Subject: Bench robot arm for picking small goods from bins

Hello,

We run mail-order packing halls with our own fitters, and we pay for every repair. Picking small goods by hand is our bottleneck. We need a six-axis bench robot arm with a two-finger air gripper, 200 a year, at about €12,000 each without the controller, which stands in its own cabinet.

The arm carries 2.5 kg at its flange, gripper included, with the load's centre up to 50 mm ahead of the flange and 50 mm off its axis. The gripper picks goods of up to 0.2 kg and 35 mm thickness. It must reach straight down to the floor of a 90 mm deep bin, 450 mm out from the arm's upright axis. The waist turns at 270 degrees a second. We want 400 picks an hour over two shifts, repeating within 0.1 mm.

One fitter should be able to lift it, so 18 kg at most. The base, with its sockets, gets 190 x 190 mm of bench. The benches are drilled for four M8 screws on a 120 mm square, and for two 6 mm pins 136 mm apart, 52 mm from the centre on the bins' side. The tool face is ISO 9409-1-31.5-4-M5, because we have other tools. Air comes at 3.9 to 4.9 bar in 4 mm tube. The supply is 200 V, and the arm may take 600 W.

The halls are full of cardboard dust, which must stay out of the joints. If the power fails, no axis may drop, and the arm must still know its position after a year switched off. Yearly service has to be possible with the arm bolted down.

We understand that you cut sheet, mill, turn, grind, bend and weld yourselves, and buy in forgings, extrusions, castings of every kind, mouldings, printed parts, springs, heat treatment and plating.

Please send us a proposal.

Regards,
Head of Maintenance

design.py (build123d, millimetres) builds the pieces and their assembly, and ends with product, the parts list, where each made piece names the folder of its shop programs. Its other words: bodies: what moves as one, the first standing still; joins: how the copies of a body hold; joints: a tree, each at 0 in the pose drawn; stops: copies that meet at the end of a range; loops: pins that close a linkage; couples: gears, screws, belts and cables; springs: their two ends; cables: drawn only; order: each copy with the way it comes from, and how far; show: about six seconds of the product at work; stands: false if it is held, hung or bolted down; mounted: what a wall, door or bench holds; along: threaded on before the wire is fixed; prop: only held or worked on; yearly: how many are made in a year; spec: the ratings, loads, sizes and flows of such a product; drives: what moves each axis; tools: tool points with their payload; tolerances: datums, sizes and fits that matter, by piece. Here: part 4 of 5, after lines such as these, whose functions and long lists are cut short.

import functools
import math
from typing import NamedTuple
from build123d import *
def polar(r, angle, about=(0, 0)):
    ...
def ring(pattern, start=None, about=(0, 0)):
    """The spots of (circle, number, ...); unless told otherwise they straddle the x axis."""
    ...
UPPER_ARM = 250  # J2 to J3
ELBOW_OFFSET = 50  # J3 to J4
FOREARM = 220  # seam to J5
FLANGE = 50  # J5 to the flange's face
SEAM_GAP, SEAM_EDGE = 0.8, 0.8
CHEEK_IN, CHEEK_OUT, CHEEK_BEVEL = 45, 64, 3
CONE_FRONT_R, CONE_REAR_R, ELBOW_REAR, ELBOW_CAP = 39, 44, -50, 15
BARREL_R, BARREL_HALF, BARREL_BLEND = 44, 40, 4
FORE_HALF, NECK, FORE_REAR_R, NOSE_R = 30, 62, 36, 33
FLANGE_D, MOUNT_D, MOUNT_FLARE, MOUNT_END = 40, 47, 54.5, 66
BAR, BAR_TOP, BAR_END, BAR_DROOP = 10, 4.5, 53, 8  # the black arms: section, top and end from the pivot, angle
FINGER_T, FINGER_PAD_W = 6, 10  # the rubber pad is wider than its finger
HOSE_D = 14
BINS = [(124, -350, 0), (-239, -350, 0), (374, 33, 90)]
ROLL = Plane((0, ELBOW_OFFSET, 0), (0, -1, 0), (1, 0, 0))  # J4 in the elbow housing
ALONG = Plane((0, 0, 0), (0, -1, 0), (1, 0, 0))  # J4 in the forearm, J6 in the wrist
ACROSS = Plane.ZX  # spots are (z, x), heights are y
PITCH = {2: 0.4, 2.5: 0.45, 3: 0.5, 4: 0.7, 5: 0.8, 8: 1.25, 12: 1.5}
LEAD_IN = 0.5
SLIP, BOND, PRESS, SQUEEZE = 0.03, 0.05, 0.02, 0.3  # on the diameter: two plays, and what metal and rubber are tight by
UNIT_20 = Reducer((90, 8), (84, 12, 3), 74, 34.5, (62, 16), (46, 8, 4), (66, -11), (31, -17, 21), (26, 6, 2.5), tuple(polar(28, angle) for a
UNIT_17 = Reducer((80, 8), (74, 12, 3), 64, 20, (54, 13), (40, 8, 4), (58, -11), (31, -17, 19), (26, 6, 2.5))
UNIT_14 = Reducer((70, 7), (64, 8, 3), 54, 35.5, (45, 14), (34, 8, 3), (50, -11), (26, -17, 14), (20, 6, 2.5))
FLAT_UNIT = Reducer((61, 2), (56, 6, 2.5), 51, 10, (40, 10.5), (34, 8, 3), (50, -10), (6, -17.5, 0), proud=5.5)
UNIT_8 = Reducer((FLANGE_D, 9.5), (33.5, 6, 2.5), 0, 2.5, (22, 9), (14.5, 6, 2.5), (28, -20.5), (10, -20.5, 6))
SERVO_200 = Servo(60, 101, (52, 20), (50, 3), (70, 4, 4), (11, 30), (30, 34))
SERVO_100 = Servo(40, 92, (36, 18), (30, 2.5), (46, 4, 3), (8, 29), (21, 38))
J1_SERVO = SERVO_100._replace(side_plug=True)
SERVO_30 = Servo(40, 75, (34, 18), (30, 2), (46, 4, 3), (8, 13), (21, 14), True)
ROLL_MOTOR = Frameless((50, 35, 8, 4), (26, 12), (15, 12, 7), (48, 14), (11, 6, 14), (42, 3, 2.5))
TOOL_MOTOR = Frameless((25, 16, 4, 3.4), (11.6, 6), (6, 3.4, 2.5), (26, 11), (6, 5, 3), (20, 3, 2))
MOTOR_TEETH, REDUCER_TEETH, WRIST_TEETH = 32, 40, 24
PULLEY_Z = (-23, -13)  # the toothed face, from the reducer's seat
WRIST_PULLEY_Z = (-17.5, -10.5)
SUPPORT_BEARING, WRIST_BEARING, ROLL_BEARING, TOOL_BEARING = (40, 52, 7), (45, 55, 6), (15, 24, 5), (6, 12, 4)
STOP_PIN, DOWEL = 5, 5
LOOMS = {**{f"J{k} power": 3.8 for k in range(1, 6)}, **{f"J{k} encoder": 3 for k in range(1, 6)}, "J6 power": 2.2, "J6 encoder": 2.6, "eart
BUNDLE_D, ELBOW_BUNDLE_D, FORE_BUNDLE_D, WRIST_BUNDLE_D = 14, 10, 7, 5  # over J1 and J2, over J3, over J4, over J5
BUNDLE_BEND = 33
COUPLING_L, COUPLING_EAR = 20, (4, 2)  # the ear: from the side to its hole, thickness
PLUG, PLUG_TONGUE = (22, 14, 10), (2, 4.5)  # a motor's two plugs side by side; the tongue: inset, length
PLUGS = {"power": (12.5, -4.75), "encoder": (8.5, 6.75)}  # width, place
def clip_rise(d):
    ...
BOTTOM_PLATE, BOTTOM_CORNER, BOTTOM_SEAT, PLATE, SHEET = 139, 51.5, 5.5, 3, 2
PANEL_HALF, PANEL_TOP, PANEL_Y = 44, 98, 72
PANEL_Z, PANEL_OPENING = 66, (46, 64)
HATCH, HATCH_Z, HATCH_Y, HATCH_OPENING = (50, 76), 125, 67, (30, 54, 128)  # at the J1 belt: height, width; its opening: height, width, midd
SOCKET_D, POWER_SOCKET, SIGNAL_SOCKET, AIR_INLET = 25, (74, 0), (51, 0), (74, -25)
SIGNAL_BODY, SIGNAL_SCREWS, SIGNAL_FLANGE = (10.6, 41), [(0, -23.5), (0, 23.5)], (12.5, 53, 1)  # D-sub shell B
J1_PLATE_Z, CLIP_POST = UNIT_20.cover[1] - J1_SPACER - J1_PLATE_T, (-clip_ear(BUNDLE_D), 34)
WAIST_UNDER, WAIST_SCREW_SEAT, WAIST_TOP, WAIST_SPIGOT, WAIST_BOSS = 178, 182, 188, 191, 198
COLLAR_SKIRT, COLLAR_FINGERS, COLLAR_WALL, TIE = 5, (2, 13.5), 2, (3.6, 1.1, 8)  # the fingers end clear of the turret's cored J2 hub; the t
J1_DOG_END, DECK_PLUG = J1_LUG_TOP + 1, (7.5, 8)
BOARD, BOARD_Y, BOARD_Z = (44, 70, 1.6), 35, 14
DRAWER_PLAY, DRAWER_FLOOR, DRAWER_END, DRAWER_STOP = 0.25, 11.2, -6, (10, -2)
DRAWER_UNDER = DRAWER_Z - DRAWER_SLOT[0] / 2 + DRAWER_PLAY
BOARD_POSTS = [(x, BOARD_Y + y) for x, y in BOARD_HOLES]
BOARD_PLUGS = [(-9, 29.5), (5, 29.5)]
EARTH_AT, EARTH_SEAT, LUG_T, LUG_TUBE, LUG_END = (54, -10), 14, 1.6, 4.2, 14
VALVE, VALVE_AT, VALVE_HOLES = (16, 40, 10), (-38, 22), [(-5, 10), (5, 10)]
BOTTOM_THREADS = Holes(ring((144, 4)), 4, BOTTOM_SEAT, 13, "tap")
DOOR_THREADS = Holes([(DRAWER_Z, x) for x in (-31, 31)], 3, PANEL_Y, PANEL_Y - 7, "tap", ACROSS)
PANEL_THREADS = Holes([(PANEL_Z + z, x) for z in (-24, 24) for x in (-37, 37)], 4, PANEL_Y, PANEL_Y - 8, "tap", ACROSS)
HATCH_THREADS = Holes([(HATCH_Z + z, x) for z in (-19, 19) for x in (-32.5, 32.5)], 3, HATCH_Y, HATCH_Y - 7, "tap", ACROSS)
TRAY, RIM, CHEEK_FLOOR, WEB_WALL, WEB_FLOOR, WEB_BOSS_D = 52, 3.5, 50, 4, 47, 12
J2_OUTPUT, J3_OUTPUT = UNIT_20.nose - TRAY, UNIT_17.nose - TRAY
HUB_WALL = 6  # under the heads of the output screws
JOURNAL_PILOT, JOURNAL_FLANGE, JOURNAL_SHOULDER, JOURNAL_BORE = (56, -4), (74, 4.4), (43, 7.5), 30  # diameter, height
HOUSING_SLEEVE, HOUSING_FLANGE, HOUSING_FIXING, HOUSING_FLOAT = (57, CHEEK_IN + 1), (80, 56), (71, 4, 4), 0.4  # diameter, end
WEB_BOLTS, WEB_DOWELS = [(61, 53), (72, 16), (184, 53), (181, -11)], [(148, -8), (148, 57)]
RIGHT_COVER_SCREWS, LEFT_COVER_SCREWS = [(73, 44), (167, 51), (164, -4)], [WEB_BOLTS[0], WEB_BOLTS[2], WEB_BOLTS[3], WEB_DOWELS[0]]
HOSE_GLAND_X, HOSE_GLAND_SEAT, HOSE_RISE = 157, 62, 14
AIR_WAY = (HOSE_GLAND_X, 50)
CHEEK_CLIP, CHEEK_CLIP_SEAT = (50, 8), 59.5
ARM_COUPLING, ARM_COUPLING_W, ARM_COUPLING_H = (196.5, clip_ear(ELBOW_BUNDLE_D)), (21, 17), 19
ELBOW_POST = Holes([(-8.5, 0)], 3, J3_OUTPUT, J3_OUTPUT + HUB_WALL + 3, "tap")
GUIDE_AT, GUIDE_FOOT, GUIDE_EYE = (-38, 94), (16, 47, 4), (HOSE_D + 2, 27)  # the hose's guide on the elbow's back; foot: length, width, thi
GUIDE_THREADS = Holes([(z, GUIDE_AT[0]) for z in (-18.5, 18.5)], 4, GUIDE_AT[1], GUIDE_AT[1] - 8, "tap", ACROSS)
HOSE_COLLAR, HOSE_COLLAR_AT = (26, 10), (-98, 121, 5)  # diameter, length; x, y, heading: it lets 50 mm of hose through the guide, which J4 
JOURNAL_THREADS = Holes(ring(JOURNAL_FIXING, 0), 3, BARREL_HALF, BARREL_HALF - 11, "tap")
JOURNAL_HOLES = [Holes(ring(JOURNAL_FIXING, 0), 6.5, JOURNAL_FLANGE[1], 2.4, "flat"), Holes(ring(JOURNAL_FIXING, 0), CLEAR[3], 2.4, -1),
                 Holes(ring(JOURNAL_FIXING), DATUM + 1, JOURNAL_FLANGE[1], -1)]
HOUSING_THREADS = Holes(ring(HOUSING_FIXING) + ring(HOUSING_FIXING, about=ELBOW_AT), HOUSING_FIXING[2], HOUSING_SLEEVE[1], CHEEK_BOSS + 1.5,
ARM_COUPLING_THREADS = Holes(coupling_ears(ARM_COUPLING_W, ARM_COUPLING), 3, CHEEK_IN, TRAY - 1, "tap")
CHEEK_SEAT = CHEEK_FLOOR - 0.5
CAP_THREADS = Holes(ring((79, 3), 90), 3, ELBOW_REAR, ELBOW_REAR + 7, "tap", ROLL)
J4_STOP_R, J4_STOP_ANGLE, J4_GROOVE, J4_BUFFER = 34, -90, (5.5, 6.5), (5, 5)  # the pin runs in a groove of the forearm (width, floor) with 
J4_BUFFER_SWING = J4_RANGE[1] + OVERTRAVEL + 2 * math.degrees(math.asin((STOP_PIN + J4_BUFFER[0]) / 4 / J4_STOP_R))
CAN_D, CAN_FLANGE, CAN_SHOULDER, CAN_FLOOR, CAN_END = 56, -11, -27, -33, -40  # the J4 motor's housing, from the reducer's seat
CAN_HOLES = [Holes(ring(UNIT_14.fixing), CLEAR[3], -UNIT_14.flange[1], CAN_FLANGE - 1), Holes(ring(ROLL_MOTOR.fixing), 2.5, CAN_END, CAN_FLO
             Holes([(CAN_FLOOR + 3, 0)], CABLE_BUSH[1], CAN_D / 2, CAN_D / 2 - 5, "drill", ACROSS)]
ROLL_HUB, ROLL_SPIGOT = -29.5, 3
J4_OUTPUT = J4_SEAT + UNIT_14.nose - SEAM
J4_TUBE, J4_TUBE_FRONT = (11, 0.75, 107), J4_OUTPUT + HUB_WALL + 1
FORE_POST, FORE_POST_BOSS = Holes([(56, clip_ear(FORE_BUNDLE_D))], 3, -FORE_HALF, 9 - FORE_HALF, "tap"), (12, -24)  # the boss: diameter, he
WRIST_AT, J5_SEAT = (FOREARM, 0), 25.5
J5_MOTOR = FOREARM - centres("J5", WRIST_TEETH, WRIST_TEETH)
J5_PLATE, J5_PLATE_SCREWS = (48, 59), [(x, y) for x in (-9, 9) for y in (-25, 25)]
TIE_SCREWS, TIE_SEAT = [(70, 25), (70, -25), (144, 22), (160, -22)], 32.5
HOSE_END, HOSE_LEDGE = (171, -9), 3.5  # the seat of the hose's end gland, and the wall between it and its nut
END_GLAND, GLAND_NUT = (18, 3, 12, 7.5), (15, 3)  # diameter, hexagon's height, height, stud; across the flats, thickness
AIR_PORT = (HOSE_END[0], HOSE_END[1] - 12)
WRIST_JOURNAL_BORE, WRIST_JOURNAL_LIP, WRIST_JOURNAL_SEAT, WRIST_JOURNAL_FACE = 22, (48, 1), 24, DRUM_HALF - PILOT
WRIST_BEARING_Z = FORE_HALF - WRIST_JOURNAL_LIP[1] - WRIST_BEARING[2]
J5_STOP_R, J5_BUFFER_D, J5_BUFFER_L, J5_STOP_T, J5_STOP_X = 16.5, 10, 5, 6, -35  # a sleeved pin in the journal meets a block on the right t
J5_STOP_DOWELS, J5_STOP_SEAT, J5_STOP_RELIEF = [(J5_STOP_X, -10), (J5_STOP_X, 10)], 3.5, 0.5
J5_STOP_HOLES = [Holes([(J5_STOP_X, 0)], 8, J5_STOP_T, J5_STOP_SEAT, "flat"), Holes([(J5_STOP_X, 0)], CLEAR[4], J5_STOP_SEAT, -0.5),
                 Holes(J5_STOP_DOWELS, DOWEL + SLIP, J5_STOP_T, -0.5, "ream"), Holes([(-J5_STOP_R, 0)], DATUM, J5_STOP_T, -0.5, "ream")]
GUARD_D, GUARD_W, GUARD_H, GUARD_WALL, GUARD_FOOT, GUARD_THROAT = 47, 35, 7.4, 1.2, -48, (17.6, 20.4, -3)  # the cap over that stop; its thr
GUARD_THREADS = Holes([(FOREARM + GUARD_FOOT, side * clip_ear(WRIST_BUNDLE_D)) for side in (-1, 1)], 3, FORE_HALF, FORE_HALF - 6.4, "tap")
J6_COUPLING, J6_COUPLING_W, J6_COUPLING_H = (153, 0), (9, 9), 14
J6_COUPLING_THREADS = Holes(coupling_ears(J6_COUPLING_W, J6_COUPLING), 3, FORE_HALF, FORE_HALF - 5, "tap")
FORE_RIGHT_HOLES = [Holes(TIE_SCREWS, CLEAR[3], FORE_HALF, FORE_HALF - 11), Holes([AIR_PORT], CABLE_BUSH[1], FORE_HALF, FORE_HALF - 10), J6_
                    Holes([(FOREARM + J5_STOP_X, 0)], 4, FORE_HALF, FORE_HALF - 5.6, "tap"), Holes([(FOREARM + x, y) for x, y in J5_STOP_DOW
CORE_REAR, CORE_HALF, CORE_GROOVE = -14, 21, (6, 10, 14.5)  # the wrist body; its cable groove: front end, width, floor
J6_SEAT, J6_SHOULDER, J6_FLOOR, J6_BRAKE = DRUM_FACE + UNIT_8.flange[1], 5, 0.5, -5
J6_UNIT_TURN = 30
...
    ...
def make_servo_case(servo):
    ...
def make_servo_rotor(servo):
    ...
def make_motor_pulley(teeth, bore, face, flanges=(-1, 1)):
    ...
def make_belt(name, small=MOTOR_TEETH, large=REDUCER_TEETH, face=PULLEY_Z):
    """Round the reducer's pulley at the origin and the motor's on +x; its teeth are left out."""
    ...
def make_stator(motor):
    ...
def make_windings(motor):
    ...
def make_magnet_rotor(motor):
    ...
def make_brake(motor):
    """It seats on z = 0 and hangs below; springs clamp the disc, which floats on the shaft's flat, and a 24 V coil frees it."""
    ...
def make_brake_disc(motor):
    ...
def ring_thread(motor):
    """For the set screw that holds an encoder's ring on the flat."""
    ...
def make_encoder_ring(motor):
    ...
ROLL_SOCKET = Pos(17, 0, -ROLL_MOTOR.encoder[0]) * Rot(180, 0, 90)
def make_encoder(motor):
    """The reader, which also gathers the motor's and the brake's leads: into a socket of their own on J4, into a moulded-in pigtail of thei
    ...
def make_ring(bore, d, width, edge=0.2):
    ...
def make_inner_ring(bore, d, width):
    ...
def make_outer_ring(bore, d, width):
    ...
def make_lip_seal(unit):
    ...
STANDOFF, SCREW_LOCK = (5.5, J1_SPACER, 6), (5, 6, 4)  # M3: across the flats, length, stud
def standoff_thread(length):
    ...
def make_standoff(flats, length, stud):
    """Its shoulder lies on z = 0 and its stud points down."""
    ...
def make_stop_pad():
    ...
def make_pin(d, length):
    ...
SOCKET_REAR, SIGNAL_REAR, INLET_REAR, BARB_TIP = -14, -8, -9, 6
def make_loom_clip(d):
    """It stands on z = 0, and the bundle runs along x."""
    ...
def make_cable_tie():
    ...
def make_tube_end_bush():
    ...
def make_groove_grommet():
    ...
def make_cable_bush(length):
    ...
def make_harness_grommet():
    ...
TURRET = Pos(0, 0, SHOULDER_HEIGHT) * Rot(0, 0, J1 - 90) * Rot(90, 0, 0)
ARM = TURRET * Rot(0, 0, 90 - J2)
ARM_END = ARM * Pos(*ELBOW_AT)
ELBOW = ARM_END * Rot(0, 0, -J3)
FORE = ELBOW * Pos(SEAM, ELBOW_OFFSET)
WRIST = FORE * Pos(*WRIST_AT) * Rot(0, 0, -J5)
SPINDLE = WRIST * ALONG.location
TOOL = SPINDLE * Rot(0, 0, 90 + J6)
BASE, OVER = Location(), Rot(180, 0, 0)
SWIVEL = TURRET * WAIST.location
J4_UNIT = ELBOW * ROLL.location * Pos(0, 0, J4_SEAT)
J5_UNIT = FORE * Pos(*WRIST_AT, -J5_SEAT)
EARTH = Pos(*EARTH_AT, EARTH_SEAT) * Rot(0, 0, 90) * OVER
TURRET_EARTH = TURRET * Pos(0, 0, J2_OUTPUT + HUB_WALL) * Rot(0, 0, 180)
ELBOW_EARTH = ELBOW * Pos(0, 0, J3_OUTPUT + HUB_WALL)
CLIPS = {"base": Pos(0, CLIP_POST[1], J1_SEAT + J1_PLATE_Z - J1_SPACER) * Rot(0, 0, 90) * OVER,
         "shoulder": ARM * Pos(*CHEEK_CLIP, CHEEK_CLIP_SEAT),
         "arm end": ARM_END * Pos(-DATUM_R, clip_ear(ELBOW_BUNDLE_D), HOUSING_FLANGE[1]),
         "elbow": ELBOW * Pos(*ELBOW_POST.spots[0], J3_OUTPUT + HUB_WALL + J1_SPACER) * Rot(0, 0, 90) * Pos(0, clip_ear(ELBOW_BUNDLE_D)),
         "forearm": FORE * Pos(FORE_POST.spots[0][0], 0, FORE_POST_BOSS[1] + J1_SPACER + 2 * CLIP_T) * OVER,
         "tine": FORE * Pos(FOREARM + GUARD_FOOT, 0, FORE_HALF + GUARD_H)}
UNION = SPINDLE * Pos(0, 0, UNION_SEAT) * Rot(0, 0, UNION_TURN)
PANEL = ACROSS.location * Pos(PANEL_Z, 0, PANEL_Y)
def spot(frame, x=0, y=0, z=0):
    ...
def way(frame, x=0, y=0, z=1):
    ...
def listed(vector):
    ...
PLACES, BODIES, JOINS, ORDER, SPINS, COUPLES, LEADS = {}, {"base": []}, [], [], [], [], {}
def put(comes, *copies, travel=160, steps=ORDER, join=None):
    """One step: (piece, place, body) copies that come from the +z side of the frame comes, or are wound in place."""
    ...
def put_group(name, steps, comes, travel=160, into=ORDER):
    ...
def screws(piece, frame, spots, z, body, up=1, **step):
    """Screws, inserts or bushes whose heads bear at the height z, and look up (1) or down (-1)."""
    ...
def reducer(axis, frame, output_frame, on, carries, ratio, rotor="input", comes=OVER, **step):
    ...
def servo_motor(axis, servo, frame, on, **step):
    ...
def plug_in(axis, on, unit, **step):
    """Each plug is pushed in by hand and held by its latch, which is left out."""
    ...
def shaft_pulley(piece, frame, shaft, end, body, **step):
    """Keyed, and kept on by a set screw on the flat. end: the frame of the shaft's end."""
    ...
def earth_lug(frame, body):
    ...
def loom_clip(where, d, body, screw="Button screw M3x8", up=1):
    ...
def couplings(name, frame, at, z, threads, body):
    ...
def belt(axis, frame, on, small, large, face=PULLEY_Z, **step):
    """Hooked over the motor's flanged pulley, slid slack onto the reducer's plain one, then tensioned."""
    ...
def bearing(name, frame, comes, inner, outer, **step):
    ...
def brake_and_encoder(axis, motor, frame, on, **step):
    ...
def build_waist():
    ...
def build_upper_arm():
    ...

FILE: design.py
def build_right_cheek():
    screws("Motor plate spacer", ELBOW, ELBOW_POST.spots, J3_OUTPUT + HUB_WALL, "elbow")
    earth_lug(TURRET_EARTH, "turret")
    earth_lug(ELBOW_EARTH, "elbow")
    loom_clip("elbow", ELBOW_BUNDLE_D, "elbow")
    rings = []
    for axis, link, body in (("J2", TURRET, "turret"), ("J3", ELBOW, "elbow")):
        seat, steps = link * Pos(0, 0, BARREL_HALF), []
        journal = put(seat, ("Journal", seat, body), steps=steps)
        inner, outer = bearing("Support bearing", seat * Pos(0, 0, JOURNAL_SHOULDER[1]), seat, body, "upper arm", steps=steps)
        JOINS.append([inner, journal, "press"])
        rings.append(outer)
        put_group(f"{axis} journal", steps, seat)
        screws("Button screw M3x10", seat, JOURNAL_THREADS.spots, JOURNAL_HOLES[0].end, body)
    put(ARM, ("Right cheek", ARM, "upper arm"))
    screws("Air tube grommet", ARM, [AIR_WAY], CHEEK_FLOOR, "upper arm", join=("Right cheek-1", "press"))
    screws("Cap screw M5x16", ARM, WEB_BOLTS, CHEEK_SEAT, "upper arm")
    for frame, outer in zip((ARM, ARM_END), rings):
        put(frame, ("Bearing housing", frame, "upper arm"), join=(outer, "glue"))  # a retaining compound that a puller breaks keeps the outer ring from creeping, wherever it has come to lie
    screws("Cap screw M4x10", ARM, HOUSING_THREADS.spots, HOUSING_FLANGE[1], "upper arm")
    loom_clip("shoulder", BUNDLE_D, "upper arm")
    loom_clip("arm end", ELBOW_BUNDLE_D, "upper arm", "Button screw M3x12")
    couplings("Forearm", ARM, ARM_COUPLING, CHEEK_SEAT, ARM_COUPLING_THREADS, "upper arm")
    for axis in ("J2", "J3"):
        plug_in(axis, "upper arm", "motor")


def build_roll():
    drive, motor, rear, stack = [], [], J4_UNIT * OVER, J4_UNIT * Pos(0, 0, CAN_SHOULDER)
    put(J4_UNIT, ("J4 motor housing", J4_UNIT, "elbow"), steps=motor)
    inner, outer = bearing("J4 rotor bearing", J4_UNIT * Pos(0, 0, CAN_FLOOR - ROLL_BEARING[2]), J4_UNIT, "J4 rotor", "elbow", steps=motor)
    put(J4_UNIT, ("J4 stator", stack, "elbow"), ("J4 windings", stack, "elbow"), steps=motor)
    JOINS.extend([[inner, "J4 rotor shaft-1", "press"], [outer, "J4 motor housing-1", "glue"], ["J4 stator-1", "J4 motor housing-1", "glue"]])
    screws("Cable bush", J4_UNIT * ACROSS.location, CAN_HOLES[2].spots, CAN_D / 2, "elbow", steps=motor, join=("J4 motor housing-1", "press"))
    reducer("J4", J4_UNIT, J4_UNIT, "elbow", "forearm", -80, "rotor", steps=drive)
    put(rear, ("J4 rotor shaft", J4_UNIT, "J4 rotor"), steps=drive)
    screws("Cap screw M2.5x16", J4_UNIT, ring(UNIT_14.driven), ROLL_HUB, "J4 rotor", -1, steps=drive)
    put(rear, ("J4 magnet rotor", stack, "J4 rotor"), steps=drive, join=("J4 rotor shaft-1", "glue"))
    put_group("J4 motor", motor, rear, into=drive)
    reader = brake_and_encoder("J4", ROLL_MOTOR, J4_UNIT * Pos(0, 0, CAN_END), "elbow", steps=drive)
    screws("Cap screw M2.5x30", reader, ring(ROLL_MOTOR.fixing), -ROLL_MOTOR.encoder[0], "elbow", -1, steps=drive)
    put(rear, ("Tube steady", reader * Pos(0, 0, -ROLL_MOTOR.encoder[0]), "elbow"), steps=drive, join=("J4 encoder-1", "press"))
    put_group("J4 drive", drive, rear)
    screws("Cap screw M3x20", J4_UNIT, ring(UNIT_14.fixing), CAN_FLANGE, "elbow", -1)
    LEADS["J4"] = reader * ROLL_SOCKET
    plug_in("J4", "elbow", "encoder")
    neck, forearm, guide = FORE * ALONG.location, [], []
    put(FORE, ("Forearm", FORE, "forearm"), steps=forearm)
    put(neck * OVER, ("Lip seal 54", neck * Pos(0, 0, SEAM_GAP + LEAD_IN), "forearm"), steps=forearm, join=("Forearm-1", "press"))
    buffers = [polar(J4_STOP_R, J4_STOP_ANGLE + side * J4_BUFFER_SWING) for side in (-1, 1)]
    screws("J4 stop buffer", neck, buffers, J4_GROOVE[1], "forearm", -1, steps=forearm, join=("Forearm-1", "glue"))
    screws("Air tube grommet", FORE, [AIR_PORT], FORE_HALF, "forearm", steps=forearm, join=("Forearm-1", "press"))
    screws("Dowel", FORE, FORE_RIGHT_HOLES[-1].spots, FORE_RIGHT_HOLES[-1].end, "forearm", steps=forearm, join=("Forearm-1", "press"))
    put_group("forearm", forearm, neck, 40)
    screws("Cap screw M3x12", neck, ring(UNIT_14.driving), J4_OUTPUT + HUB_WALL, "forearm", travel=250)
    put(neck, ("Tube bush", neck, "forearm"), steps=guide, join=("Forearm-1", "glue"))
    put(neck * OVER, ("J4 cable tube", neck * Pos(0, 0, J4_TUBE_FRONT - J4_TUBE[2]), "forearm"), steps=guide, join=("Tube bush-1", "glue"))
    put_group("cable guide", guide, neck, 330)
    screws("Motor plate spacer", FORE, FORE_POST.spots, FORE_POST_BOSS[1], "forearm")
    loom_clip("forearm", FORE_BUNDLE_D, "forearm", up=-1)
    holder, seat = [], FORE * ACROSS.location * Pos(0, *HOSE_END)
    put(FORE, ("Hose holder", FORE, "forearm"), steps=holder)
    put(neck, ("Gland nut", seat * Pos(0, 0, -HOSE_LEDGE - GLAND_NUT[1]), "forearm"), steps=holder, travel=30)
    put(seat, ("Hose end gland", seat, "forearm"), steps=holder, travel=60)
    put_group("hose holder", holder, neck)


def build_wrist():
    wrist, stack, seat = [], SPINDLE * Pos(0, 0, J6_SHOULDER), Pos(0, 0, J6_SEAT)
    put(WRIST, ("Wrist body", WRIST, "wrist"), steps=wrist)
    screws("Cable bush", WRIST, J6_LEAD_HOLE.spots, CORE_GROOVE[2], "wrist", steps=wrist, join=("Wrist body-1", "press"))
    put(WRIST, ("Groove grommet", WRIST * Pos(CORE_REAR, 0, (CORE_GROOVE[2] + WRIST_JOURNAL_FACE) / 2), "wrist"), steps=wrist, join=("Wrist body-1", "glue"))
    inner, outer = bearing("J6 rotor bearing", SPINDLE * Pos(0, 0, J6_FLOOR - TOOL_BEARING[2]), SPINDLE, "J6 rotor", "wrist", steps=wrist)
    put(SPINDLE, ("J6 stator", stack, "wrist"), ("J6 windings", stack, "wrist"), steps=wrist)
    shaft = put(SPINDLE, ("J6 rotor shaft", SPINDLE, "J6 rotor"), steps=wrist, join=(inner, "press"))
    put(SPINDLE, ("J6 magnet rotor", stack, "J6 rotor"), steps=wrist, join=(shaft, "glue"))
    reducer("J6", SPINDLE * seat * Rot(0, 0, J6_UNIT_TURN), TOOL * seat, "wrist", "flange", -100, "rotor", BASE, steps=wrist)
    JOINS.extend([[outer, "Wrist body-1", "glue"], ["J6 stator-1", "Wrist body-1", "glue"]])
    screws("Cap screw M2.5x12", SPINDLE, J6_THREADS.spots, J6_SEAT - 2.5, "wrist", steps=wrist)
    brake_and_encoder("J6", TOOL_MOTOR, SPINDLE * Pos(0, 0, J6_BRAKE), "wrist", steps=wrist)
    union, flange, journal = [], [], []
    body = put(UNION, ("Rotary union", UNION, "wrist"), steps=union)
    screws("Air barb", UNION * ACROSS.location, UNION_PORT.spots, UNION_FLAT, "wrist", steps=union, join=(body, "glue"))  # thread sealant
    put(UNION, ("Union seal", UNION * Pos(0, 0, -UNION_SEAL[1] / 2), "wrist"), steps=union)
    put_group("rotary union", union, UNION * OVER, into=wrist)
    screws("Cap screw M2x25", UNION, UNION_HOLES[0].spots, UNION_FLANGE[1], "wrist", -1, steps=wrist)
    put(SPINDLE * OVER, ("Wrist cover", WRIST, "wrist"), steps=wrist)
    screws("Cap screw M2.5x6", WRIST * ACROSS.location, WRIST_COVER_THREADS.spots, -CORE_HALF - 2, "wrist", -1, steps=wrist)
    put(TOOL, ("Tool flange", TOOL, "flange"), steps=flange)  # it lies on the anvil for its dowel, so the J6 bearing takes no pressing force
    put(TOOL, ("Dowel", TOOL * Pos(*FLANGE_PIN[0], FLANGE - 6.5), "flange"), steps=flange, travel=30, join=("Tool flange-1", "press"))  # a transition fit in the standard's H7 hole, shut in by the tool mount
    put(TOOL * OVER, ("J6 air guide", TOOL * Pos(0, 0, RECESS_FLOOR - J6_TUBE[2]), "flange"), steps=flange, join=("Tool flange-1", "glue"))
    put_group("tool flange", flange, TOOL, into=wrist)
    screws("Cap screw M2.5x8", TOOL, ring(UNIT_8.driving), FLANGE_SCREW_SEAT, "flange", steps=wrist)
    put_group("wrist", wrist, FORE * ALONG.location, 90)
    reducer("J5", J5_UNIT, WRIST * Pos(0, 0, -J5_SEAT), "forearm", "wrist", 100)
    screws("Cap screw M2.5x6", J5_UNIT, ring(FLAT_UNIT.fixing), -FLAT_UNIT.flange[1], "forearm", -1)
    put(WRIST, ("Wrist journal", WRIST, "wrist"), steps=journal)
    pin = screws("Stop pin", WRIST, J5_STOP_PIN.spots, J5_STOP_PIN.end, "wrist", steps=journal, join=("Wrist journal-1", "press"))
    screws("Stop buffer", WRIST, J5_STOP_PIN.spots, FORE_HALF, "wrist", steps=journal, join=(pin, "press"))
    inner, _ = bearing("Wrist bearing", WRIST * Pos(0, 0, WRIST_BEARING_Z), WRIST * OVER, "wrist", "forearm", steps=journal)
    JOINS.append([inner, "Wrist journal-1", "press"])
    put_group("wrist journal", journal, WRIST)
    screws("Cap screw M3x45", WRIST, WRIST_SCREWS, WRIST_JOURNAL_SEAT, "wrist")
    stop = FORE * Pos(*WRIST_AT, FORE_HALF)
    put(stop, ("J5 stop", stop, "forearm"))
    screws("Button screw M4x8", stop, J5_STOP_HOLES[0].spots, J5_STOP_SEAT, "forearm")
    put(stop, ("J5 stop guard", stop, "forearm"))
    screws("Button screw M3x12", FORE, GUARD_THREADS.spots[1:], FORE_HALF + GUARD_H, "forearm")
    loom_clip("tine", WRIST_BUNDLE_D, "forearm", "Button screw M3x16")
    couplings("J6", FORE, J6_COUPLING, FORE_HALF, J6_COUPLING_THREADS, "forearm")
    motor, face, middle = [], FORE * Pos(J5_MOTOR, 0, -FORE_HALF) * OVER, sum(WRIST_PULLEY_Z) / 2
    put(face, ("J5 motor plate", face, "forearm"), steps=motor)
    servo_motor("J5", SERVO_30, face, "forearm", steps=motor)
    screws("Button screw M3x8", face, ring(SERVO_30.fixing), SHEET, "forearm", steps=motor)
    small = shaft_pulley("Wrist pulley", FORE * Pos(J5_MOTOR, 0, middle - J5_SEAT) * OVER, SERVO_30.shaft[0], face * Pos(0, 0, SERVO_30.shaft[1]), "J5 rotor", steps=motor)
    put_group("J5 motor", motor, face)
    screws("Button screw M3x6", face, J5_PLATE_SCREWS, SHEET, "forearm")
    outward = J5_UNIT * Rot(0, 180, 0)
    large = shaft_pulley("J5 reducer pulley", outward * Pos(0, 0, -middle), FLAT_UNIT.shaft[0], outward * Pos(0, 0, -FLAT_UNIT.shaft[1]), "J5 input")
    belt("J5", J5_UNIT * Rot(0, 0, 180), "forearm", small, large, WRIST_PULLEY_Z)
    plug_in("J5", "forearm", "motor", travel=12)


def close_base():
    panel, floor, drawer, top = [], [], [], BOTTOM_SEAT
    put(PANEL, ("Connector plate", PANEL, "base"), steps=panel)
    power, signal = (PANEL * Pos(z - PANEL_Z, x, PLATE) for z, x in (POWER_SOCKET, SIGNAL_SOCKET))
    put(PANEL * OVER, ("Harness socket", power, "base"), steps=panel)
    put(PANEL, ("Socket nut", power, "base"), ("Signal socket", signal, "base"), steps=panel)
    screws("Socket screw lock", signal, SIGNAL_SCREWS, SIGNAL_FLANGE[2], "base", steps=panel)
    put(PANEL, ("Air inlet", PANEL * Pos(*AIR_INLET_THREAD.spots[0], PLATE), "base"), steps=panel)
    put_group("connector plate", panel, PANEL, 40)
    screws("Button screw M4x8", ACROSS.location, PANEL_THREADS.spots, PANEL_Y + PLATE, "base")
    screws("Belt hatch", ACROSS.location, [(HATCH_Z, 0)], HATCH_Y, "base", travel=40)
    screws("Button screw M3x8", ACROSS.location, HATCH_THREADS.spots, HATCH_Y + SHEET, "base")
    earth_lug(EARTH, "base")
    tray = put(BASE, ("Battery drawer", BASE, "base"), steps=drawer)
    screws("Insert", BASE, BOARD_POSTS, BOARD_Z, "base", steps=drawer, join=(tray, "press"))  # knurled and melted in
    screws("Insert", BASE, [DRAWER_STOP], DRAWER_UNDER, "base", -1, steps=drawer, join=(tray, "press"))
    put(BASE, ("Battery board", Pos(0, BOARD_Y, BOARD_Z) * Rot(0, 0, 180), "base"), steps=drawer)
    screws("Button screw M3x6", BASE, BOARD_POSTS, BOARD_Z + BOARD[2], "base", steps=drawer)
    put_group("battery drawer", drawer, PANEL, 90)
    screws("Button screw M3x8", ACROSS.location, DOOR_THREADS.spots, PANEL_Y + PLATE, "base")
    screws("Cap screw M3x5", BASE, [DRAWER_STOP], DRAWER_UNDER, "base", -1, travel=30)
    put(BASE, ("Bottom plate", Pos(0, 0, top - PLATE), "base"), steps=floor)
    put(BASE, ("Gripper valve", Pos(*VALVE_AT, top), "base"), steps=floor)
    screws("Cap screw M3x14", BASE, VALVE_THREADS.spots, top + VALVE[2], "base", steps=floor)
    put_group("bottom plate", floor, OVER, 40)
    screws("Button screw M4x8", BASE, BOTTOM_THREADS.spots, top - PLATE, "base", -1, travel=30)


def close_covers():
    for name, frame, spots, z, body in (("Right arm cover", ARM, RIGHT_COVER_SCREWS, CHEEK_SEAT, "upper arm"), ("Right forearm cover", FORE, TIE_SCREWS, FORE_HALF, "forearm")):
        steps = []
        cover = put(frame, (name, frame, body), steps=steps)
        screws("Insert", frame, spots, z, body, -1, steps=steps, join=(cover, "press"))  # knurled and melted in
        put_group(name.lower(), steps, frame, 60)
    screws("Cap screw M3x8", ARM, RIGHT_COVER_SCREWS, CHEEK_IN, "upper arm", -1)
    put(ARM * OVER, ("Left arm cover", ARM, "upper arm"))
    screws("Cap screw M3x16", ARM, LEFT_COVER_SCREWS, 2 - CHEEK_OUT, "upper arm", -1)
    put(FORE * OVER, ("Left forearm cover", FORE, "forearm"))
    screws("Cap screw M3x70", FORE, TIE_SCREWS, -TIE_SEAT, "forearm", -1)
    rear = ELBOW * ROLL.location * Pos(0, 0, ELBOW_REAR)
    put(rear * OVER, ("Elbow cover", rear * OVER, "elbow"))
    screws("Button screw M3x8", rear, CAP_THREADS.spots, -2.5, "elbow", -1)
    gland = ARM * Pos(HOSE_GLAND_X, HOSE_GLAND_SEAT) * Rot(-90, 0, 0)
    put(gland, ("Hose gland", gland, "upper arm"), travel=30)
    put(ELBOW * ACROSS.location, ("Hose guide", ELBOW * Pos(*GUIDE_AT), "elbow"), travel=30)
    screws("Cap screw M4x10", ELBOW * ACROSS.location, GUIDE_THREADS.spots, GUIDE_AT[1] + GUIDE_FOOT[2], "elbow", travel=40)
    collar = ELBOW * Pos(*HOSE_COLLAR_AT[:2]) * Rot(0, 0, HOSE_COLLAR_AT[2]) * ALONG.location * Pos(0, 0, -HOSE_COLLAR[1] / 2)
    put(ELBOW, ("Hose collar", collar, "elbow"), travel=30)


def build_gripper():
    hand, pins = [], TOOL * ACROSS.location
    mount = []
    put(TOOL, ("Tool mount", TOOL, "flange"), steps=mount)
    put(TOOL * OVER, ("Flange seal", TOOL * Pos(0, 0, RECESS_FLOOR + FLANGE_GLAND[1] / 2), "flange"), steps=mount)
    screws("Clocking pin", TOOL, CYLINDER_PIN, MOUNT_HOLES[-1].end, "flange", steps=mount, join=("Tool mount-1", "press"))
    put_group("tool mount", mount, TOOL, 30)
    screws("Cap screw M5x10", TOOL, ring(FLANGE_FIXING), MOUNT_SCREW_SEAT, "flange", travel=40)
    put(TOOL, ("Piston", TOOL, "piston"), steps=hand)
    put(TOOL * OVER, ("Piston seal", TOOL * Pos(0, 0, sum(PISTON_Z) / 2), "piston"), steps=hand)
    put(TOOL, ("Return spring", TOOL * Pos(0, 0, PISTON_Z[1]), "flange"), steps=hand)
    put(TOOL, ("Gripper cylinder", TOOL, "flange"), steps=hand)
    arms = []
    for k, jaw in enumerate(JAWS, 1):
        put(jaw, ("Gripper arm", jaw, f"jaw {k}"), steps=arms, travel=20)
    put_group("crossed arms", arms, TOOL, into=hand)
    for k, jaw in enumerate(JAWS, 1):
        finger = put(jaw * Rot(-90, 0, 0), ("Finger", jaw, f"jaw {k}"), steps=hand, travel=20)
        put(jaw * Rot(0, -90, 0), ("Finger pad", jaw * Pos(0, 0, -FINGER_PAD_W / 2), f"jaw {k}"), steps=hand, travel=10, join=(finger, "glue"))
        screws("Cap screw M3x10", jaw * ACROSS.location, FINGER_THREAD.spots, LEVER_HOLES[0].end, f"jaw {k}", -1, steps=hand, travel=40)
    put(pins, *[("Pivot pin", pins * Pos(*at, -8), "flange") for at in PIVOT_HOLES.spots], steps=hand, join=("Gripper cylinder-1", "press"))
    put(pins, ("Drive pin", pins * Pos(DRIVE_PIN, 0, -5), "piston"), steps=hand, join=("Piston-1", "press"))
    put_group("gripper", hand, TOOL, 30)
    screws("Button screw M3x8", TOOL, CYLINDER_SCREWS, MOUNT_END, "flange", travel=40)


JAWS = [TOOL * Rot(0, 0, turn) * Pos(-PIVOT[0], 0, PIVOT[1]) * Rot(90, 0, 0) * Rot(0, 0, BAR_DROOP) for turn in (0, 180)]
build_waist()
build_upper_arm()
build_right_cheek()
build_roll()
build_wrist()
close_base()
close_covers()
build_gripper()
put(BASE, *[("Bin", Pos(x, y) * Rot(0, 0, turn), "base") for x, y, turn in BINS], travel=10)


# ---------------------------------------------------------------- harness: three tested sections, threaded with their contacts crimped on, then latched into their plug housings; the order has no step for it
def cable(d, finish, *corners, bend=3.2):
    """A cable along (body, frame, x, y, z) corners, each rounded to bend diameters, or to the radius that follows it."""
    points = [spot(*corner[1:5]) for corner in corners]
    heads = [(b - a).normalized() for a, b in zip(points, points[1:])]
    through = [(corners[0][0], points[0], heads[0])]
    for corner, point, before, after in zip(corners[1:], points[1:], heads, heads[1:]):
        reach = (corner[5:] or [bend * d])[0] * math.tan(math.radians(before.get_angle(after)) / 2)
        through += [(corner[0], point - before * reach, before), (corner[0], point + after * reach, after)] if reach > 0.3 else [(corner[0], point, after)]
    through.append((corners[-1][0], points[-1], heads[-1]))
    return {"d": d, "finish": finish, "through": [[body, listed(point), listed(head)] for body, point, head in through]}


def inside(frame, point):
    return tuple((frame.inverse() * Pos(point)).position)


def packed(d, start, *names):
    """Where strands lie side by side, round the inside of a bundle."""
    spots, angle = {}, start
    for name, after in zip(names, names[1:] + names[:1]):
        r0, r1, apart = (d - LOOMS[name]) / 2, (d - LOOMS[after]) / 2, (LOOMS[name] + LOOMS[after]) / 2
        spots[name] = polar(r0, angle)
        angle += math.degrees(math.acos((r0 ** 2 + r1 ** 2 - apart ** 2) / (2 * r0 * r1)))
    return spots


def strand(spine, side):
    """The corners of a strand that keeps its place beside a bundle's corners."""
    points = [spot(*corner[1:5]) for corner in spine]
    heads = [(b - a).normalized() for a, b in zip(points, points[1:])]
    corners = [(spine[0][0], BASE, *(points[0] + side))]
    for corner, point, before, after in zip(spine[1:], points[1:], heads, heads[1:]):
        mitre, turn = side - before * side.dot(after) / (1 + before.dot(after)), after - before * before.dot(after)
        corners.append((corner[0], BASE, *(point + mitre), *(radius - side.dot(turn.normalized()) for radius in corner[5:])))
        side = mitre - after * mitre.dot(after)
    return corners + [(spine[-1][0], BASE, *(points[-1] + side))]


def bundle(clip, spots, *spine):
    """The strands of a bundle, from their spots in its first clip."""
    return {name: strand(spine, way(CLIPS[clip], 0, *at)) for name, at in spots.items()}

def harness():
    on = lambda body, frame: lambda *points: [(body, frame, *p) for p in points]
    base, turret, arm, elbow, forearm, wrist = on("base", BASE), on("turret", TURRET), on("upper arm", ARM), on("elbow", ELBOW), on("forearm", FORE), on("wrist", WRIST)
    in_clip = lambda body, clip, d, x, *radius: (body, CLIPS[clip], x, 0, clip_rise(d), *radius)
    waist_spots = packed(BUNDLE_D, 5, "earth", "J5 encoder", "J4 encoder", "J3 encoder", "J2 encoder", "air", "J2 power", "J3 power", "J5 power", "J4 power")
    waist = bundle("base", {**waist_spots, "J6 power": (0, -1.4), "J6 encoder": (0, 1.4)}, in_clip("base", "base", BUNDLE_D, 9), in_clip("base", "base", BUNDLE_D, -CLIP_POST[1], CLIP_POST[1] - 6),
                   ("turret", SWIVEL, 0, 0, WAIST_BOSS + TIE[2]), *turret((0, 0, 0, BUNDLE_BEND)), *arm((0, 0, CHEEK_CLIP_SEAT + clip_rise(BUNDLE_D), BUNDLE_BEND)),
                   in_clip("upper arm", "shoulder", BUNDLE_D, -10, BUNDLE_BEND), in_clip("upper arm", "shoulder", BUNDLE_D, 10))
    over_j3 = bundle("arm end", packed(ELBOW_BUNDLE_D, -84, "earth", "J4 power", "J5 power", "J6 power", "J6 encoder", "J5 encoder", "J4 encoder"),
                     in_clip("upper arm", "arm end", ELBOW_BUNDLE_D, -7), in_clip("upper arm", "arm end", ELBOW_BUNDLE_D, 9.5, 18), *arm((UPPER_ARM + 1, -1, HOUSING_FLANGE[1] + clip_rise(ELBOW_BUNDLE_D), 22)),
                     *[("elbow", CLIPS["elbow"], x, y, clip_rise(ELBOW_BUNDLE_D), radius) for x, y, radius in ((6, -33.5, 19), (-32, -33.5, 16.5), (-32, 0, 16.5))], in_clip("elbow", "elbow", ELBOW_BUNDLE_D, 2))
    over_j4 = bundle("elbow", packed(FORE_BUNDLE_D, 90, "J5 power", "J6 power", "J5 encoder", "J6 encoder"), in_clip("elbow", "elbow", ELBOW_BUNDLE_D, 2), in_clip("elbow", "elbow", ELBOW_BUNDLE_D, 21, 14),
                     *elbow((-56, 21.5, 8, 14), (-56, ELBOW_OFFSET, 0, 14)), *forearm((J4_TUBE_FRONT + 5, 0, 0, 30)), in_clip("forearm", "forearm", FORE_BUNDLE_D, -8.5, 30), in_clip("forearm", "forearm", FORE_BUNDLE_D, 7))
    front = PANEL_Y + PLATE
    from_power = lambda x, z, out: base(*[(POWER_SOCKET[1] + x, front + SOCKET_REAR - y, POWER_SOCKET[0] + z) for y in (0, out)])
    from_signal = lambda x, out: base(*[(SIGNAL_SOCKET[1] + x, front + SIGNAL_REAR - y, SIGNAL_SOCKET[0]) for y in (0, out)])
    into_lug = lambda body, frame, out, y=0: [(body, frame, LUG_END + x, y, LUG_TUBE / 2 + 0.5) for x in (out, 0)]
    pole = {"J4 encoder": -9.5, "J5 encoder": -6, "J6 encoder": -2.5, "J6 power": 2.5, "earth": 6, "J4 power": 10, "J5 power": 15}
    to_coupling = lambda name: arm((UPPER_ARM / 2, 11 + pole[name] / 1.2, 69), *[(ARM_COUPLING[0] - COUPLING_L / 2 - x, ARM_COUPLING[1] + pole[name], CHEEK_SEAT + ARM_COUPLING_H - 6) for x in (8, 0)])
    loom = lambda name, *corners: cable(LOOMS[name], {"power": black, "encoder": "grey rubber", "earth": earth, "air": "clear"}[name.split()[-1]], *corners)

    def from_socket(name):
        x, _, z = waist[name][0][2:]
        return (from_signal(4 * int(name[1]) - 16, 7) if "encoder" in name else from_power(x, z + 3 - POWER_SOCKET[0], 4)) + waist[name]

    def from_coupling(name):
        _, y, z = inside(ARM, over_j3[name][0][2:])
        return arm((ARM_COUPLING[0] + COUPLING_L / 2, y + math.copysign(1, pole[name]), z)) + over_j3[name]

    def into_plug(name, body, out):
        """Into the plug's side, from out along its y."""
        axis, kind = name.split()
        return [(body, LEADS[axis], PLUGS[kind][1], math.copysign(PLUG[1] / 2, out) + y, PLUG[2] - 3) for y in (out, 0)]

    def round_j5_motor(name, side):
        inlet = [(J6_COUPLING[0] - COUPLING_L / 2 - x, side * J6_COUPLING_W[0] / 2, FORE_HALF + J6_COUPLING_H / 2) for x in (7, 0)]
        return loom(name, *from_coupling(name), *over_j4[name][1:], *forearm((73, side * 3, 6), (75, side * 17, 33), (94, side * 21, 33), (119, side * 21, 33), *inlet))

    def over_j5(name, y):
        level = FORE_HALF + GUARD_H + clip_rise(WRIST_BUNDLE_D)
        return loom(name, *forearm((J6_COUPLING[0] + COUPLING_L / 2, y, level), (FOREARM - 38, y, level, 20), (FOREARM - 21, 9 + y, level, 20)),
                    ("forearm", WRIST, 3, y + 0.6, level, 12), *wrist((3, y + 0.6, groove, 12), (outlet, y + 0.6, groove)))

    groove, outlet, over_guard = (CORE_GROOVE[2] + WRIST_JOURNAL_FACE) / 2, J6_BRAKE - TOOL_MOTOR.brake[1], FORE_HALF + GUARD_H + 1.2
    valve_top, board_top, port = BOTTOM_SEAT + VALVE[2], BOARD_Z + BOARD[2], UNION_PORT.spots[0][0]
    to_board = [base(*[(-x, BOARD_Y - y, board_top + z) for z in (26, 0)]) for x, y in BOARD_PLUGS]
    bend = groove / abs(math.cos(math.radians(UNION_TURN)))
    beside = inside(WRIST, spot(UNION, 0, bend))[1]
    black, earth, phases = "black rubber", "green-yellow plastic", ("red plastic", "white plastic", "black plastic")
    return [
        loom("J1 power", *from_power(7, 5, 7), *base((28, 30, 84), (22, -20, 62)), *into_plug("J1 power", "base", -22)),
        loom("J1 encoder", *from_signal(17, 12), *base((30, 30, 46), (26, -44, 46)), *into_plug("J1 encoder", "base", -14)),
        *[loom(name, *from_socket(name), *arm(*by), *into_plug(name, "upper arm", out)) for name, by, out in (
            ("J2 power", [(68, 14, 74), (96, 48, 64)], -14), ("J3 power", [(72, 16, 72), (98, 41, 70), (140, 43, 62)], -13), ("J2 encoder", [(80, 6, 72)], 12), ("J3 encoder", [(135, 3, 64)], 12))],
        *[loom(name, *from_socket(name), *to_coupling(name)) for name in pole if name != "earth"],
        *[loom(name, *from_coupling(name), *into_plug(name, "elbow", -7)) for name in ("J4 power", "J4 encoder")],
        *[loom(name, *from_coupling(name), *over_j4[name][1:], *into_plug(name, "forearm", -22)) for name in ("J5 power", "J5 encoder")],
        round_j5_motor("J6 power", 1), round_j5_motor("J6 encoder", -1), over_j5("J6 power", 1.3), over_j5("J6 encoder", -1.2),
        *[cable(1, colour, *[("elbow", J4_UNIT, x, y, z + dz) for y, z in ((23.4, CAN_FLOOR + 3), (34, CAN_FLOOR + 3), (34, ROLL_SHAFT_END - 2), (23.6, ROLL_SHAFT_END - 2))])
          for colour, (x, dz) in zip(phases, ring((1.4, 3), 90))],
        *[cable(1, "orange plastic", *[("elbow", J4_UNIT, x, y, z) for y, z in ((-24, CAN_END - 7), (-29, CAN_END - 7), (-29, ROLL_SHAFT_END + 3), (-24, ROLL_SHAFT_END + 3))]) for x in (-1, 1)],
        *[cable(0.6, colour, *wrist((outlet, 3.8 + y, groove + x), (-6, 3.8 + y, groove + x), (2 + x, y, groove + x), (2 + x, y, 10.6))) for colour, (x, y) in zip(phases, ring((1, 3)))],
        *[cable(0.6, "orange plastic", *wrist((outlet, y, 14), (outlet + 1.5, y, 12.5))) for y in (2.6, 3.6)],
        cable(2.5, earth, *from_power(8, -5, 6), *base((20, 38, 56)), ("base", EARTH, LUG_END + 18, -6, -30), *into_lug("base", EARTH, 18)),
        loom("earth", *from_socket("earth")[:5], *turret((0, -38, -6), (-LUG_END - 16, -26, -6)), *into_lug("turret", TURRET_EARTH, 16, 1)),
        loom("earth", *into_lug("turret", TURRET_EARTH, 16, -1)[::-1], *turret((-LUG_END - 16, 6, 12), (*inside(TURRET, waist["earth"][4][2:5])[:2], 12)), *waist["earth"][4:], *to_coupling("earth")),
        loom("earth", *from_coupling("earth")[:4], *elbow((LUG_END, 8, 0), (LUG_END + 16, 0, -10)), *into_lug("elbow", ELBOW_EARTH, 16)),
        cable(3, black, *from_signal(-17, 28), *base((VALVE_AT[0], VALVE_AT[1] - 10, SIGNAL_SOCKET[0]), (VALVE_AT[0], VALVE_AT[1] - 10, valve_top + 5))),
        *[cable(2.5, "red plastic", *from_signal(x, 20), *lead) for x, lead in zip((13.5, -13.5), to_board)],
        loom("air", *base((AIR_INLET[1], front + INLET_REAR, AIR_INLET[0]), (AIR_INLET[1], 46, AIR_INLET[0]), (VALVE_AT[0], VALVE_AT[1] + 16, 40), (VALVE_AT[0], VALVE_AT[1] + 16, valve_top))),
        loom("air", *base((VALVE_AT[0], VALVE_AT[1] + 3, valve_top), (VALVE_AT[0], VALVE_AT[1] + 3, 36), (-24, 54, 58), (waist["air"][0][2], 54, waist["air"][0][4])), *waist["air"][1:],
             *arm((72, 22, 76), (104, 44, 72), (*AIR_WAY, 66), (*AIR_WAY, 30), (HOSE_GLAND_X, AIR_WAY[1] - 2, 0), (HOSE_GLAND_X, HOSE_GLAND_SEAT + 6, 0))),
        loom("air", *forearm((*HOSE_END, 0), (*AIR_PORT, 0), (*AIR_PORT, over_guard), (FOREARM - 30, -17, over_guard), (FOREARM - 4, -18, over_guard)), ("forearm", WRIST, 0, beside, over_guard),
             *wrist((0, beside, groove)), *[("wrist", UNION, 0, y, port) for y in (bend, UNION_FLAT + BARB_TIP)]),
    ]


def hose():
    """The conduit for the gripper's air: from the upper arm's back, through the guide on the elbow, into the window."""
    y, (x, seat) = HOSE_GLAND_SEAT + HOSE_RISE, HOSE_END
    loop = [(-69, -14, 97), (-110, 34, 159), (-139, 76, 90), HOSE_COLLAR_AT, (GUIDE_AT[0], GUIDE_AT[1] + GUIDE_EYE[1] / 2, -18), (-14, 101, -8)]  # slack for J3 and J4 at their ends
    along = [(9, 47.5, -2), (35, 47.5, 3), (81, 55, 11), (122, 60.5, 0), (x, 10, -90), (x, seat + END_GLAND[1], -90)]
    marks = [*[("upper arm", ARM, HOSE_GLAND_X + x, y, 0) for x in (4, 14)], *[("elbow", ELBOW, *mark) for mark in loop], *[("forearm", FORE, *mark) for mark in along]]
    return {"d": HOSE_D, "finish": "#343032 plastic", "through": [[body, listed(spot(frame, x, y)), listed(way(frame, *polar(1, heading), 0))] for body, frame, x, y, heading in marks]}


# ---------------------------------------------------------------- entries of the product
BLUE, SILVER = "#6399bb paint", "aluminium"
OPEN, SHUT = listed(STROKE)
CASTING, ALUMINIUM, STAINLESS, RUBBER = "aluminium A356", "aluminium 6061-T6", "stainless steel 303", "rubber NBR"


def placed(piece, shape):
    return [place * shape for place in PLACES[piece]]


def thread(male, d, pitch, z0, z1):
    return {"male": male, "d": d, "pitch": pitch, "from": [0, 0, z0], "to": [0, 0, z1]}


def tapped(holes):
    return [{"male": False, "d": holes.d, "pitch": PITCH[holes.d], "from": listed(holes.plane.from_local_coords((*at, holes.mouth))), "to": listed(holes.plane.from_local_coords((*at, holes.end)))} for at in holes.spots]


def standoff_threads(length, stud):
    return [thread(True, 3, PITCH[3], 0, -stud), *tapped(standoff_thread(length))]


def made(name, material, finish, **more):
    return {name: {"folder": name.lower().replace(" ", "_"), "material": material, "finish": finish, **more}}


def bought(name, material, finish, grams, threads=None):
    return {"bought": name, "material": material, "finish": finish, "grams": round(grams, 1), **({"threads": threads} if threads else {})}


def reducer_pieces(axis, unit, kind, grams):
    name, share = f"strain wave reducer, {kind}, with crossed roller output bearing", 0.1 if unit.driven else 0.035 if unit.shaft[2] else 0.016
    return {f"{axis} reducer": bought(name, "alloy steel", "bright steel", (0.72 - share) * grams, tapped(post_threads(unit))),
            f"{axis} reducer output": bought(name, "bearing steel", "grey steel", 0.28 * grams, tapped(reducer_threads(unit))),
            f"{axis} wave generator": bought(name, "alloy steel", "blackened steel", share * grams, unit.driven and tapped(input_threads(unit)))}


def servo_pieces(axis, servo, kind, grams):
    name = f"AC servo motor {kind} 24 V, 6000 rpm, 17-bit absolute encoder"
    return {f"{axis} motor": bought(name, "steel", "black paint", 0.8 * grams, tapped(servo_threads(servo))), f"{axis} motor rotor": bought(name, "steel", "bright steel", 0.2 * grams)}


def frameless_pieces(axis, sizes, motor, grams, brake, brake_grams, encoder_grams):
    motor, brake, encoder = f"frameless torque motor {motor}", f"spring-applied brake {brake}", f"magnetic encoder ring and reader for {axis}, multi-turn absolute, 17 bit"
    return {f"{axis} stator": bought(motor, "laminated silicon steel", "steel", 0.35 * grams), f"{axis} windings": bought(motor, "copper, potted", "copper", 0.37 * grams),
            f"{axis} magnet rotor": bought(motor, "steel ring with neodymium magnets", "nickel", 0.28 * grams),
            f"{axis} brake": bought(brake, "steel", "blackened steel", 0.9 * brake_grams), f"{axis} brake disc": bought(brake, "steel", "grey steel", 0.1 * brake_grams),
            f"{axis} encoder": bought(encoder, "aluminium", "green paint", 0.7 * encoder_grams),
            f"{axis} encoder ring": bought(encoder, "steel", "blackened steel", 0.3 * encoder_grams, tapped(ring_thread(sizes)))}


def bearing_pieces(piece, name, grams):
    return {f"{piece} {side} ring": bought(name, "bearing steel", "bright steel", share * grams) for side, share in (("inner", 0.35), ("outer", 0.65))}


def hinge(name, on, moves, frame, limits, posed=0):
    return {"name": name, "type": "hinge", "on": on, "moves": moves, "at": listed(spot(frame)), "axis": listed(way(frame)), "range": [limit - posed for limit in limits]}


def true_to(pilot, face, outward, d, z, size):
    """The seat d at the height z, held in line with a pilot below the face that the piece seats on; that face lies outward (1) or inward (-1) of the pilot."""
    return {"general": "ISO 2768-mK", "datums": [[0, pilot / 2 + outward, face], [0, pilot / 2, face - 1]], "features": [{"at": [0, 0, z], "d": d, "size": size, "position": 0.04, "ra": 0.8}]}


def move(seconds, *values):
    return {"move": dict(zip(("J1", "J2", "J3", "J4", "J5", "J6", "grip"), values)), "seconds": seconds}


def drive(axis, rated, peak, speed, by=("motor", "motor rotor")):
    return {"joint": axis, "by": [f"{axis} {part}-1" for part in by], "rated": rated, "peak": peak, "speed": speed, "brake": True}


if __name__ == "__main__":
    assembly = Compound(children=[
        *placed("Pedestal", make_pedestal()),  # Pedestal
        *placed("Turret", make_turret()),  # Turret
        *placed("Upper arm", make_upper_arm()),  # Upper arm
        *placed("Right cheek", make_right_cheek()),  # Right cheek
        *placed("Elbow housing", make_elbow_housing()),  # Elbow housing
        *placed("Forearm", make_forearm()),  # Forearm
        *placed("Wrist body", make_wrist_body()),  # Wrist body
        *placed("Right arm cover", make_right_arm_cover()),  # Right arm cover
        *placed("Left arm cover", make_left_arm_cover()),  # Left arm cover
        *placed("Right forearm cover", make_right_forearm_cover()),  # Right forearm cover
        *placed("Left forearm cover", make_left_forearm_cover()),  # Left forearm cover
        *placed("Elbow cover", make_elbow_cover()),  # Elbow cover
        *placed("Wrist cover", make_wrist_cover()),  # Wrist cover
        *placed("Hose holder", make_hose_holder()),  # Hose holder
        *placed("Hose guide", make_hose_guide()),  # Hose guide
        *placed("J5 stop guard", make_j5_stop_guard()),  # J5 stop guard
        *placed("Harness collar", make_harness_collar()),  # Harness collar
        *placed("Battery drawer", make_battery_drawer()),  # Battery drawer
        *placed("Waist plate", make_waist_plate()),  # Waist plate
        *placed("Reducer pulley", make_reducer_pulley()),  # Reducer pulley
        *placed("J4 motor housing", make_j4_motor_housing()),  # J4 motor housing
        *placed("Tube bush", make_tube_bush()),  # Tube bush
        *placed("Tube steady", make_tube_steady()),  # Tube steady
        *placed("Rotary union", make_rotary_union()),  # Rotary union
        *placed("Journal", make_journal()),  # Journal
        *placed("Bearing housing", make_bearing_housing()),  # Bearing housing
        *placed("Wrist journal", make_wrist_journal()),  # Wrist journal
        *placed("J4 rotor shaft", make_j4_rotor_shaft()),  # J4 rotor shaft
        *placed("J6 rotor shaft", make_j6_rotor_shaft()),  # J6 rotor shaft
        *placed("Tool flange", make_tool_flange()),  # Tool flange
        *placed("Piston", make_piston()),  # Piston
        *placed("J1 cable tube", make_j1_cable_tube()),  # J1 cable tube
        *placed("J4 cable tube", make_j4_cable_tube()),  # J4 cable tube
        *placed("J6 air guide", make_j6_air_guide()),  # J6 air guide
        *placed("Return spring", make_return_spring()),  # Return spring
        *placed("Tool mount", make_tool_mount()),  # Tool mount
        *placed("Gripper cylinder", make_gripper_cylinder()),  # Gripper cylinder
        *placed("Gripper arm", make_gripper_arm()),  # Gripper arm
        *placed("Finger", make_finger()),  # Finger
        *placed("Finger pad", make_finger_pad()),  # Finger pad
        *placed("Bottom plate", make_bottom_plate()),  # Bottom plate
        *placed("Connector plate", make_connector_plate()),  # Connector plate
        *placed("Belt hatch", make_belt_hatch()),  # Belt hatch
        *placed("J1 motor plate", make_j1_motor_plate()),  # J1 motor plate
        *placed("J5 motor plate", make_j5_motor_plate()),  # J5 motor plate
        *placed("J2 clamp plate", make_j2_clamp_plate()),  # J2 clamp plate
        *placed("J3 clamp plate", make_j3_clamp_plate()),  # J3 clamp plate
        *placed("Belt eccentric", make_belt_eccentric()),  # Belt eccentric
        *placed("J1 stop buffer", make_j1_stop_buffer()),  # J1 stop buffer
        *placed("J1 stop shoe", make_j1_stop_shoe()),  # J1 stop shoe
        *placed("J5 stop", make_j5_stop()),  # J5 stop
        *placed("Battery board", make_battery_board()),  # Battery board
        *placed("J1 reducer", make_reducer_housing(UNIT_20)),  # J1 reducer
        *placed("J1 reducer output", make_reducer_output(UNIT_20)),  # J1 reducer output
        *placed("J1 wave generator", make_reducer_input(UNIT_20)),  # J1 wave generator
        *placed("J2 reducer", make_reducer_housing(UNIT_20)),  # J2 reducer
        *placed("J2 reducer output", make_reducer_output(UNIT_20)),  # J2 reducer output
        *placed("J2 wave generator", make_reducer_input(UNIT_20)),  # J2 wave generator
        *placed("J3 reducer", make_reducer_housing(UNIT_17)),  # J3 reducer
        *placed("J3 reducer output", make_reducer_output(UNIT_17)),  # J3 reducer output
        *placed("J3 wave generator", make_reducer_input(UNIT_17)),  # J3 wave generator
        *placed("J4 reducer", make_reducer_housing(UNIT_14)),  # J4 reducer
        *placed("J4 reducer output", make_reducer_output(UNIT_14)),  # J4 reducer output
        *placed("J4 wave generator", make_reducer_input(UNIT_14)),  # J4 wave generator
        *placed("J5 reducer", make_reducer_housing(FLAT_UNIT)),  # J5 reducer
        *placed("J5 reducer output", make_reducer_output(FLAT_UNIT)),  # J5 reducer output
        *placed("J5 wave generator", make_reducer_input(FLAT_UNIT)),  # J5 wave generator
        *placed("J6 reducer", make_reducer_housing(UNIT_8)),  # J6 reducer
        *placed("J6 reducer output", make_reducer_output(UNIT_8)),  # J6 reducer output
        *placed("J6 wave generator", make_reducer_input(UNIT_8)),  # J6 wave generator
        *placed("J1 motor", make_servo_case(J1_SERVO)),  # J1 motor
        *placed("J1 motor rotor", make_servo_rotor(J1_SERVO)),  # J1 motor rotor
        *placed("J2 motor", make_servo_case(SERVO_200)),  # J2 motor
        *placed("J2 motor rotor", make_servo_rotor(SERVO_200)),  # J2 motor rotor
        *placed("J3 motor", make_servo_case(SERVO_100)),  # J3 motor
        *placed("J3 motor rotor", make_servo_rotor(SERVO_100)),  # J3 motor rotor
        *placed("J5 motor", make_servo_case(SERVO_30)),  # J5 motor
        *placed("J5 motor rotor", make_servo_rotor(SERVO_30)),  # J5 motor rotor
        *placed("J4 stator", make_stator(ROLL_MOTOR)),  # J4 stator
        *placed("J4 windings", make_windings(ROLL_MOTOR)),  # J4 windings
        *placed("J4 magnet rotor", make_magnet_rotor(ROLL_MOTOR)),  # J4 magnet rotor
        *placed("J4 brake", make_brake(ROLL_MOTOR)),  # J4 brake
        *placed("J4 brake disc", make_brake_disc(ROLL_MOTOR)),  # J4 brake disc
        *placed("J4 encoder", make_encoder(ROLL_MOTOR)),  # J4 encoder
        *placed("J4 encoder ring", make_encoder_ring(ROLL_MOTOR)),  # J4 encoder ring
        *placed("J6 stator", make_stator(TOOL_MOTOR)),  # J6 stator
        *placed("J6 windings", make_windings(TOOL_MOTOR)),  # J6 windings
        *placed("J6 magnet rotor", make_magnet_rotor(TOOL_MOTOR)),  # J6 magnet rotor
        *placed("J6 brake", make_brake(TOOL_MOTOR)),  # J6 brake
        *placed("J6 brake disc", make_brake_disc(TOOL_MOTOR)),  # J6 brake disc
        *placed("J6 encoder", make_encoder(TOOL_MOTOR)),  # J6 encoder
        *placed("J6 encoder ring", make_encoder_ring(TOOL_MOTOR)),  # J6 encoder ring
        *placed("Support bearing inner ring", make_inner_ring(*SUPPORT_BEARING)),  # Support bearing inner ring
        *placed("Support bearing outer ring", make_outer_ring(*SUPPORT_BEARING)),  # Support bearing outer ring
        *placed("Wrist bearing inner ring", make_inner_ring(*WRIST_BEARING)),  # Wrist bearing inner ring
        *placed("Wrist bearing outer ring", make_outer_ring(*WRIST_BEARING)),  # Wrist bearing outer ring
        *placed("J4 rotor bearing inner ring", make_inner_ring(*ROLL_BEARING)),  # J4 rotor bearing inner ring
        *placed("J4 rotor bearing outer ring", make_outer_ring(*ROLL_BEARING)),  # J4 rotor bearing outer ring
        *placed("J6 rotor bearing inner ring", make_inner_ring(*TOOL_BEARING)),  # J6 rotor bearing inner ring
        *placed("J6 rotor bearing outer ring", make_outer_ring(*TOOL_BEARING)),  # J6 rotor bearing outer ring
        *placed("Motor pulley", make_motor_pulley(MOTOR_TEETH, SERVO_100.shaft[0], PULLEY_Z)),  # Motor pulley
        *placed("J2 motor pulley", make_motor_pulley(MOTOR_TEETH, SERVO_200.shaft[0], PULLEY_Z)),  # J2 motor pulley
        *placed("Wrist pulley", make_motor_pulley(WRIST_TEETH, SERVO_30.shaft[0], WRIST_PULLEY_Z)),  # Wrist pulley
        *placed("J5 reducer pulley", make_motor_pulley(WRIST_TEETH, FLAT_UNIT.shaft[0], WRIST_PULLEY_Z, ())),  # J5 reducer pulley
        *placed("Short key 2 mm", make_key(6)),  # Short key 2 mm
        *placed("Key 2 mm", make_key(8)),  # Key 2 mm
        *placed("Key 4 mm", make_key(11)),  # Key 4 mm
        *placed("J1 belt", make_belt("J1")),  # J1 belt
        *placed("J2 belt", make_belt("J2")),  # J2 belt
        *placed("J3 belt", make_belt("J3")),  # J3 belt
        *placed("J5 belt", make_belt("J5", WRIST_TEETH, WRIST_TEETH, WRIST_PULLEY_Z)),  # J5 belt
        *placed("Lip seal 74", make_lip_seal(UNIT_20)),  # Lip seal 74
        *placed("Lip seal 64", make_lip_seal(UNIT_17)),  # Lip seal 64
        *placed("Lip seal 54", make_lip_seal(UNIT_14)),  # Lip seal 54
        *placed("Stop pad", make_stop_pad()),  # Stop pad
        *placed("J4 stop buffer", make_pin(*J4_BUFFER)),  # J4 stop buffer
        *placed("Stop buffer", make_ring(STOP_PIN - SQUEEZE, J5_BUFFER_D, J5_BUFFER_L)),  # Stop buffer
        *placed("Deck plug", make_pin(DECK_PLUG[0] + SQUEEZE, DECK_PLUG[1])),  # Deck plug
        *placed("Motor plate spacer", make_standoff(*STANDOFF)),  # Motor plate spacer
        *placed("Cable bush", make_cable_bush(3.3)),  # Cable bush
        *placed("Air tube grommet", make_cable_bush(8)),  # Air tube grommet
        *placed("Harness grommet", make_harness_grommet()),  # Harness grommet
        *placed("Tube end bush", make_tube_end_bush()),  # Tube end bush
        *placed("Groove grommet", make_groove_grommet()),  # Groove grommet
        *placed("Cable tie", make_cable_tie()),  # Cable tie
        *placed("Loom clip", make_loom_clip(BUNDLE_D)),  # Loom clip
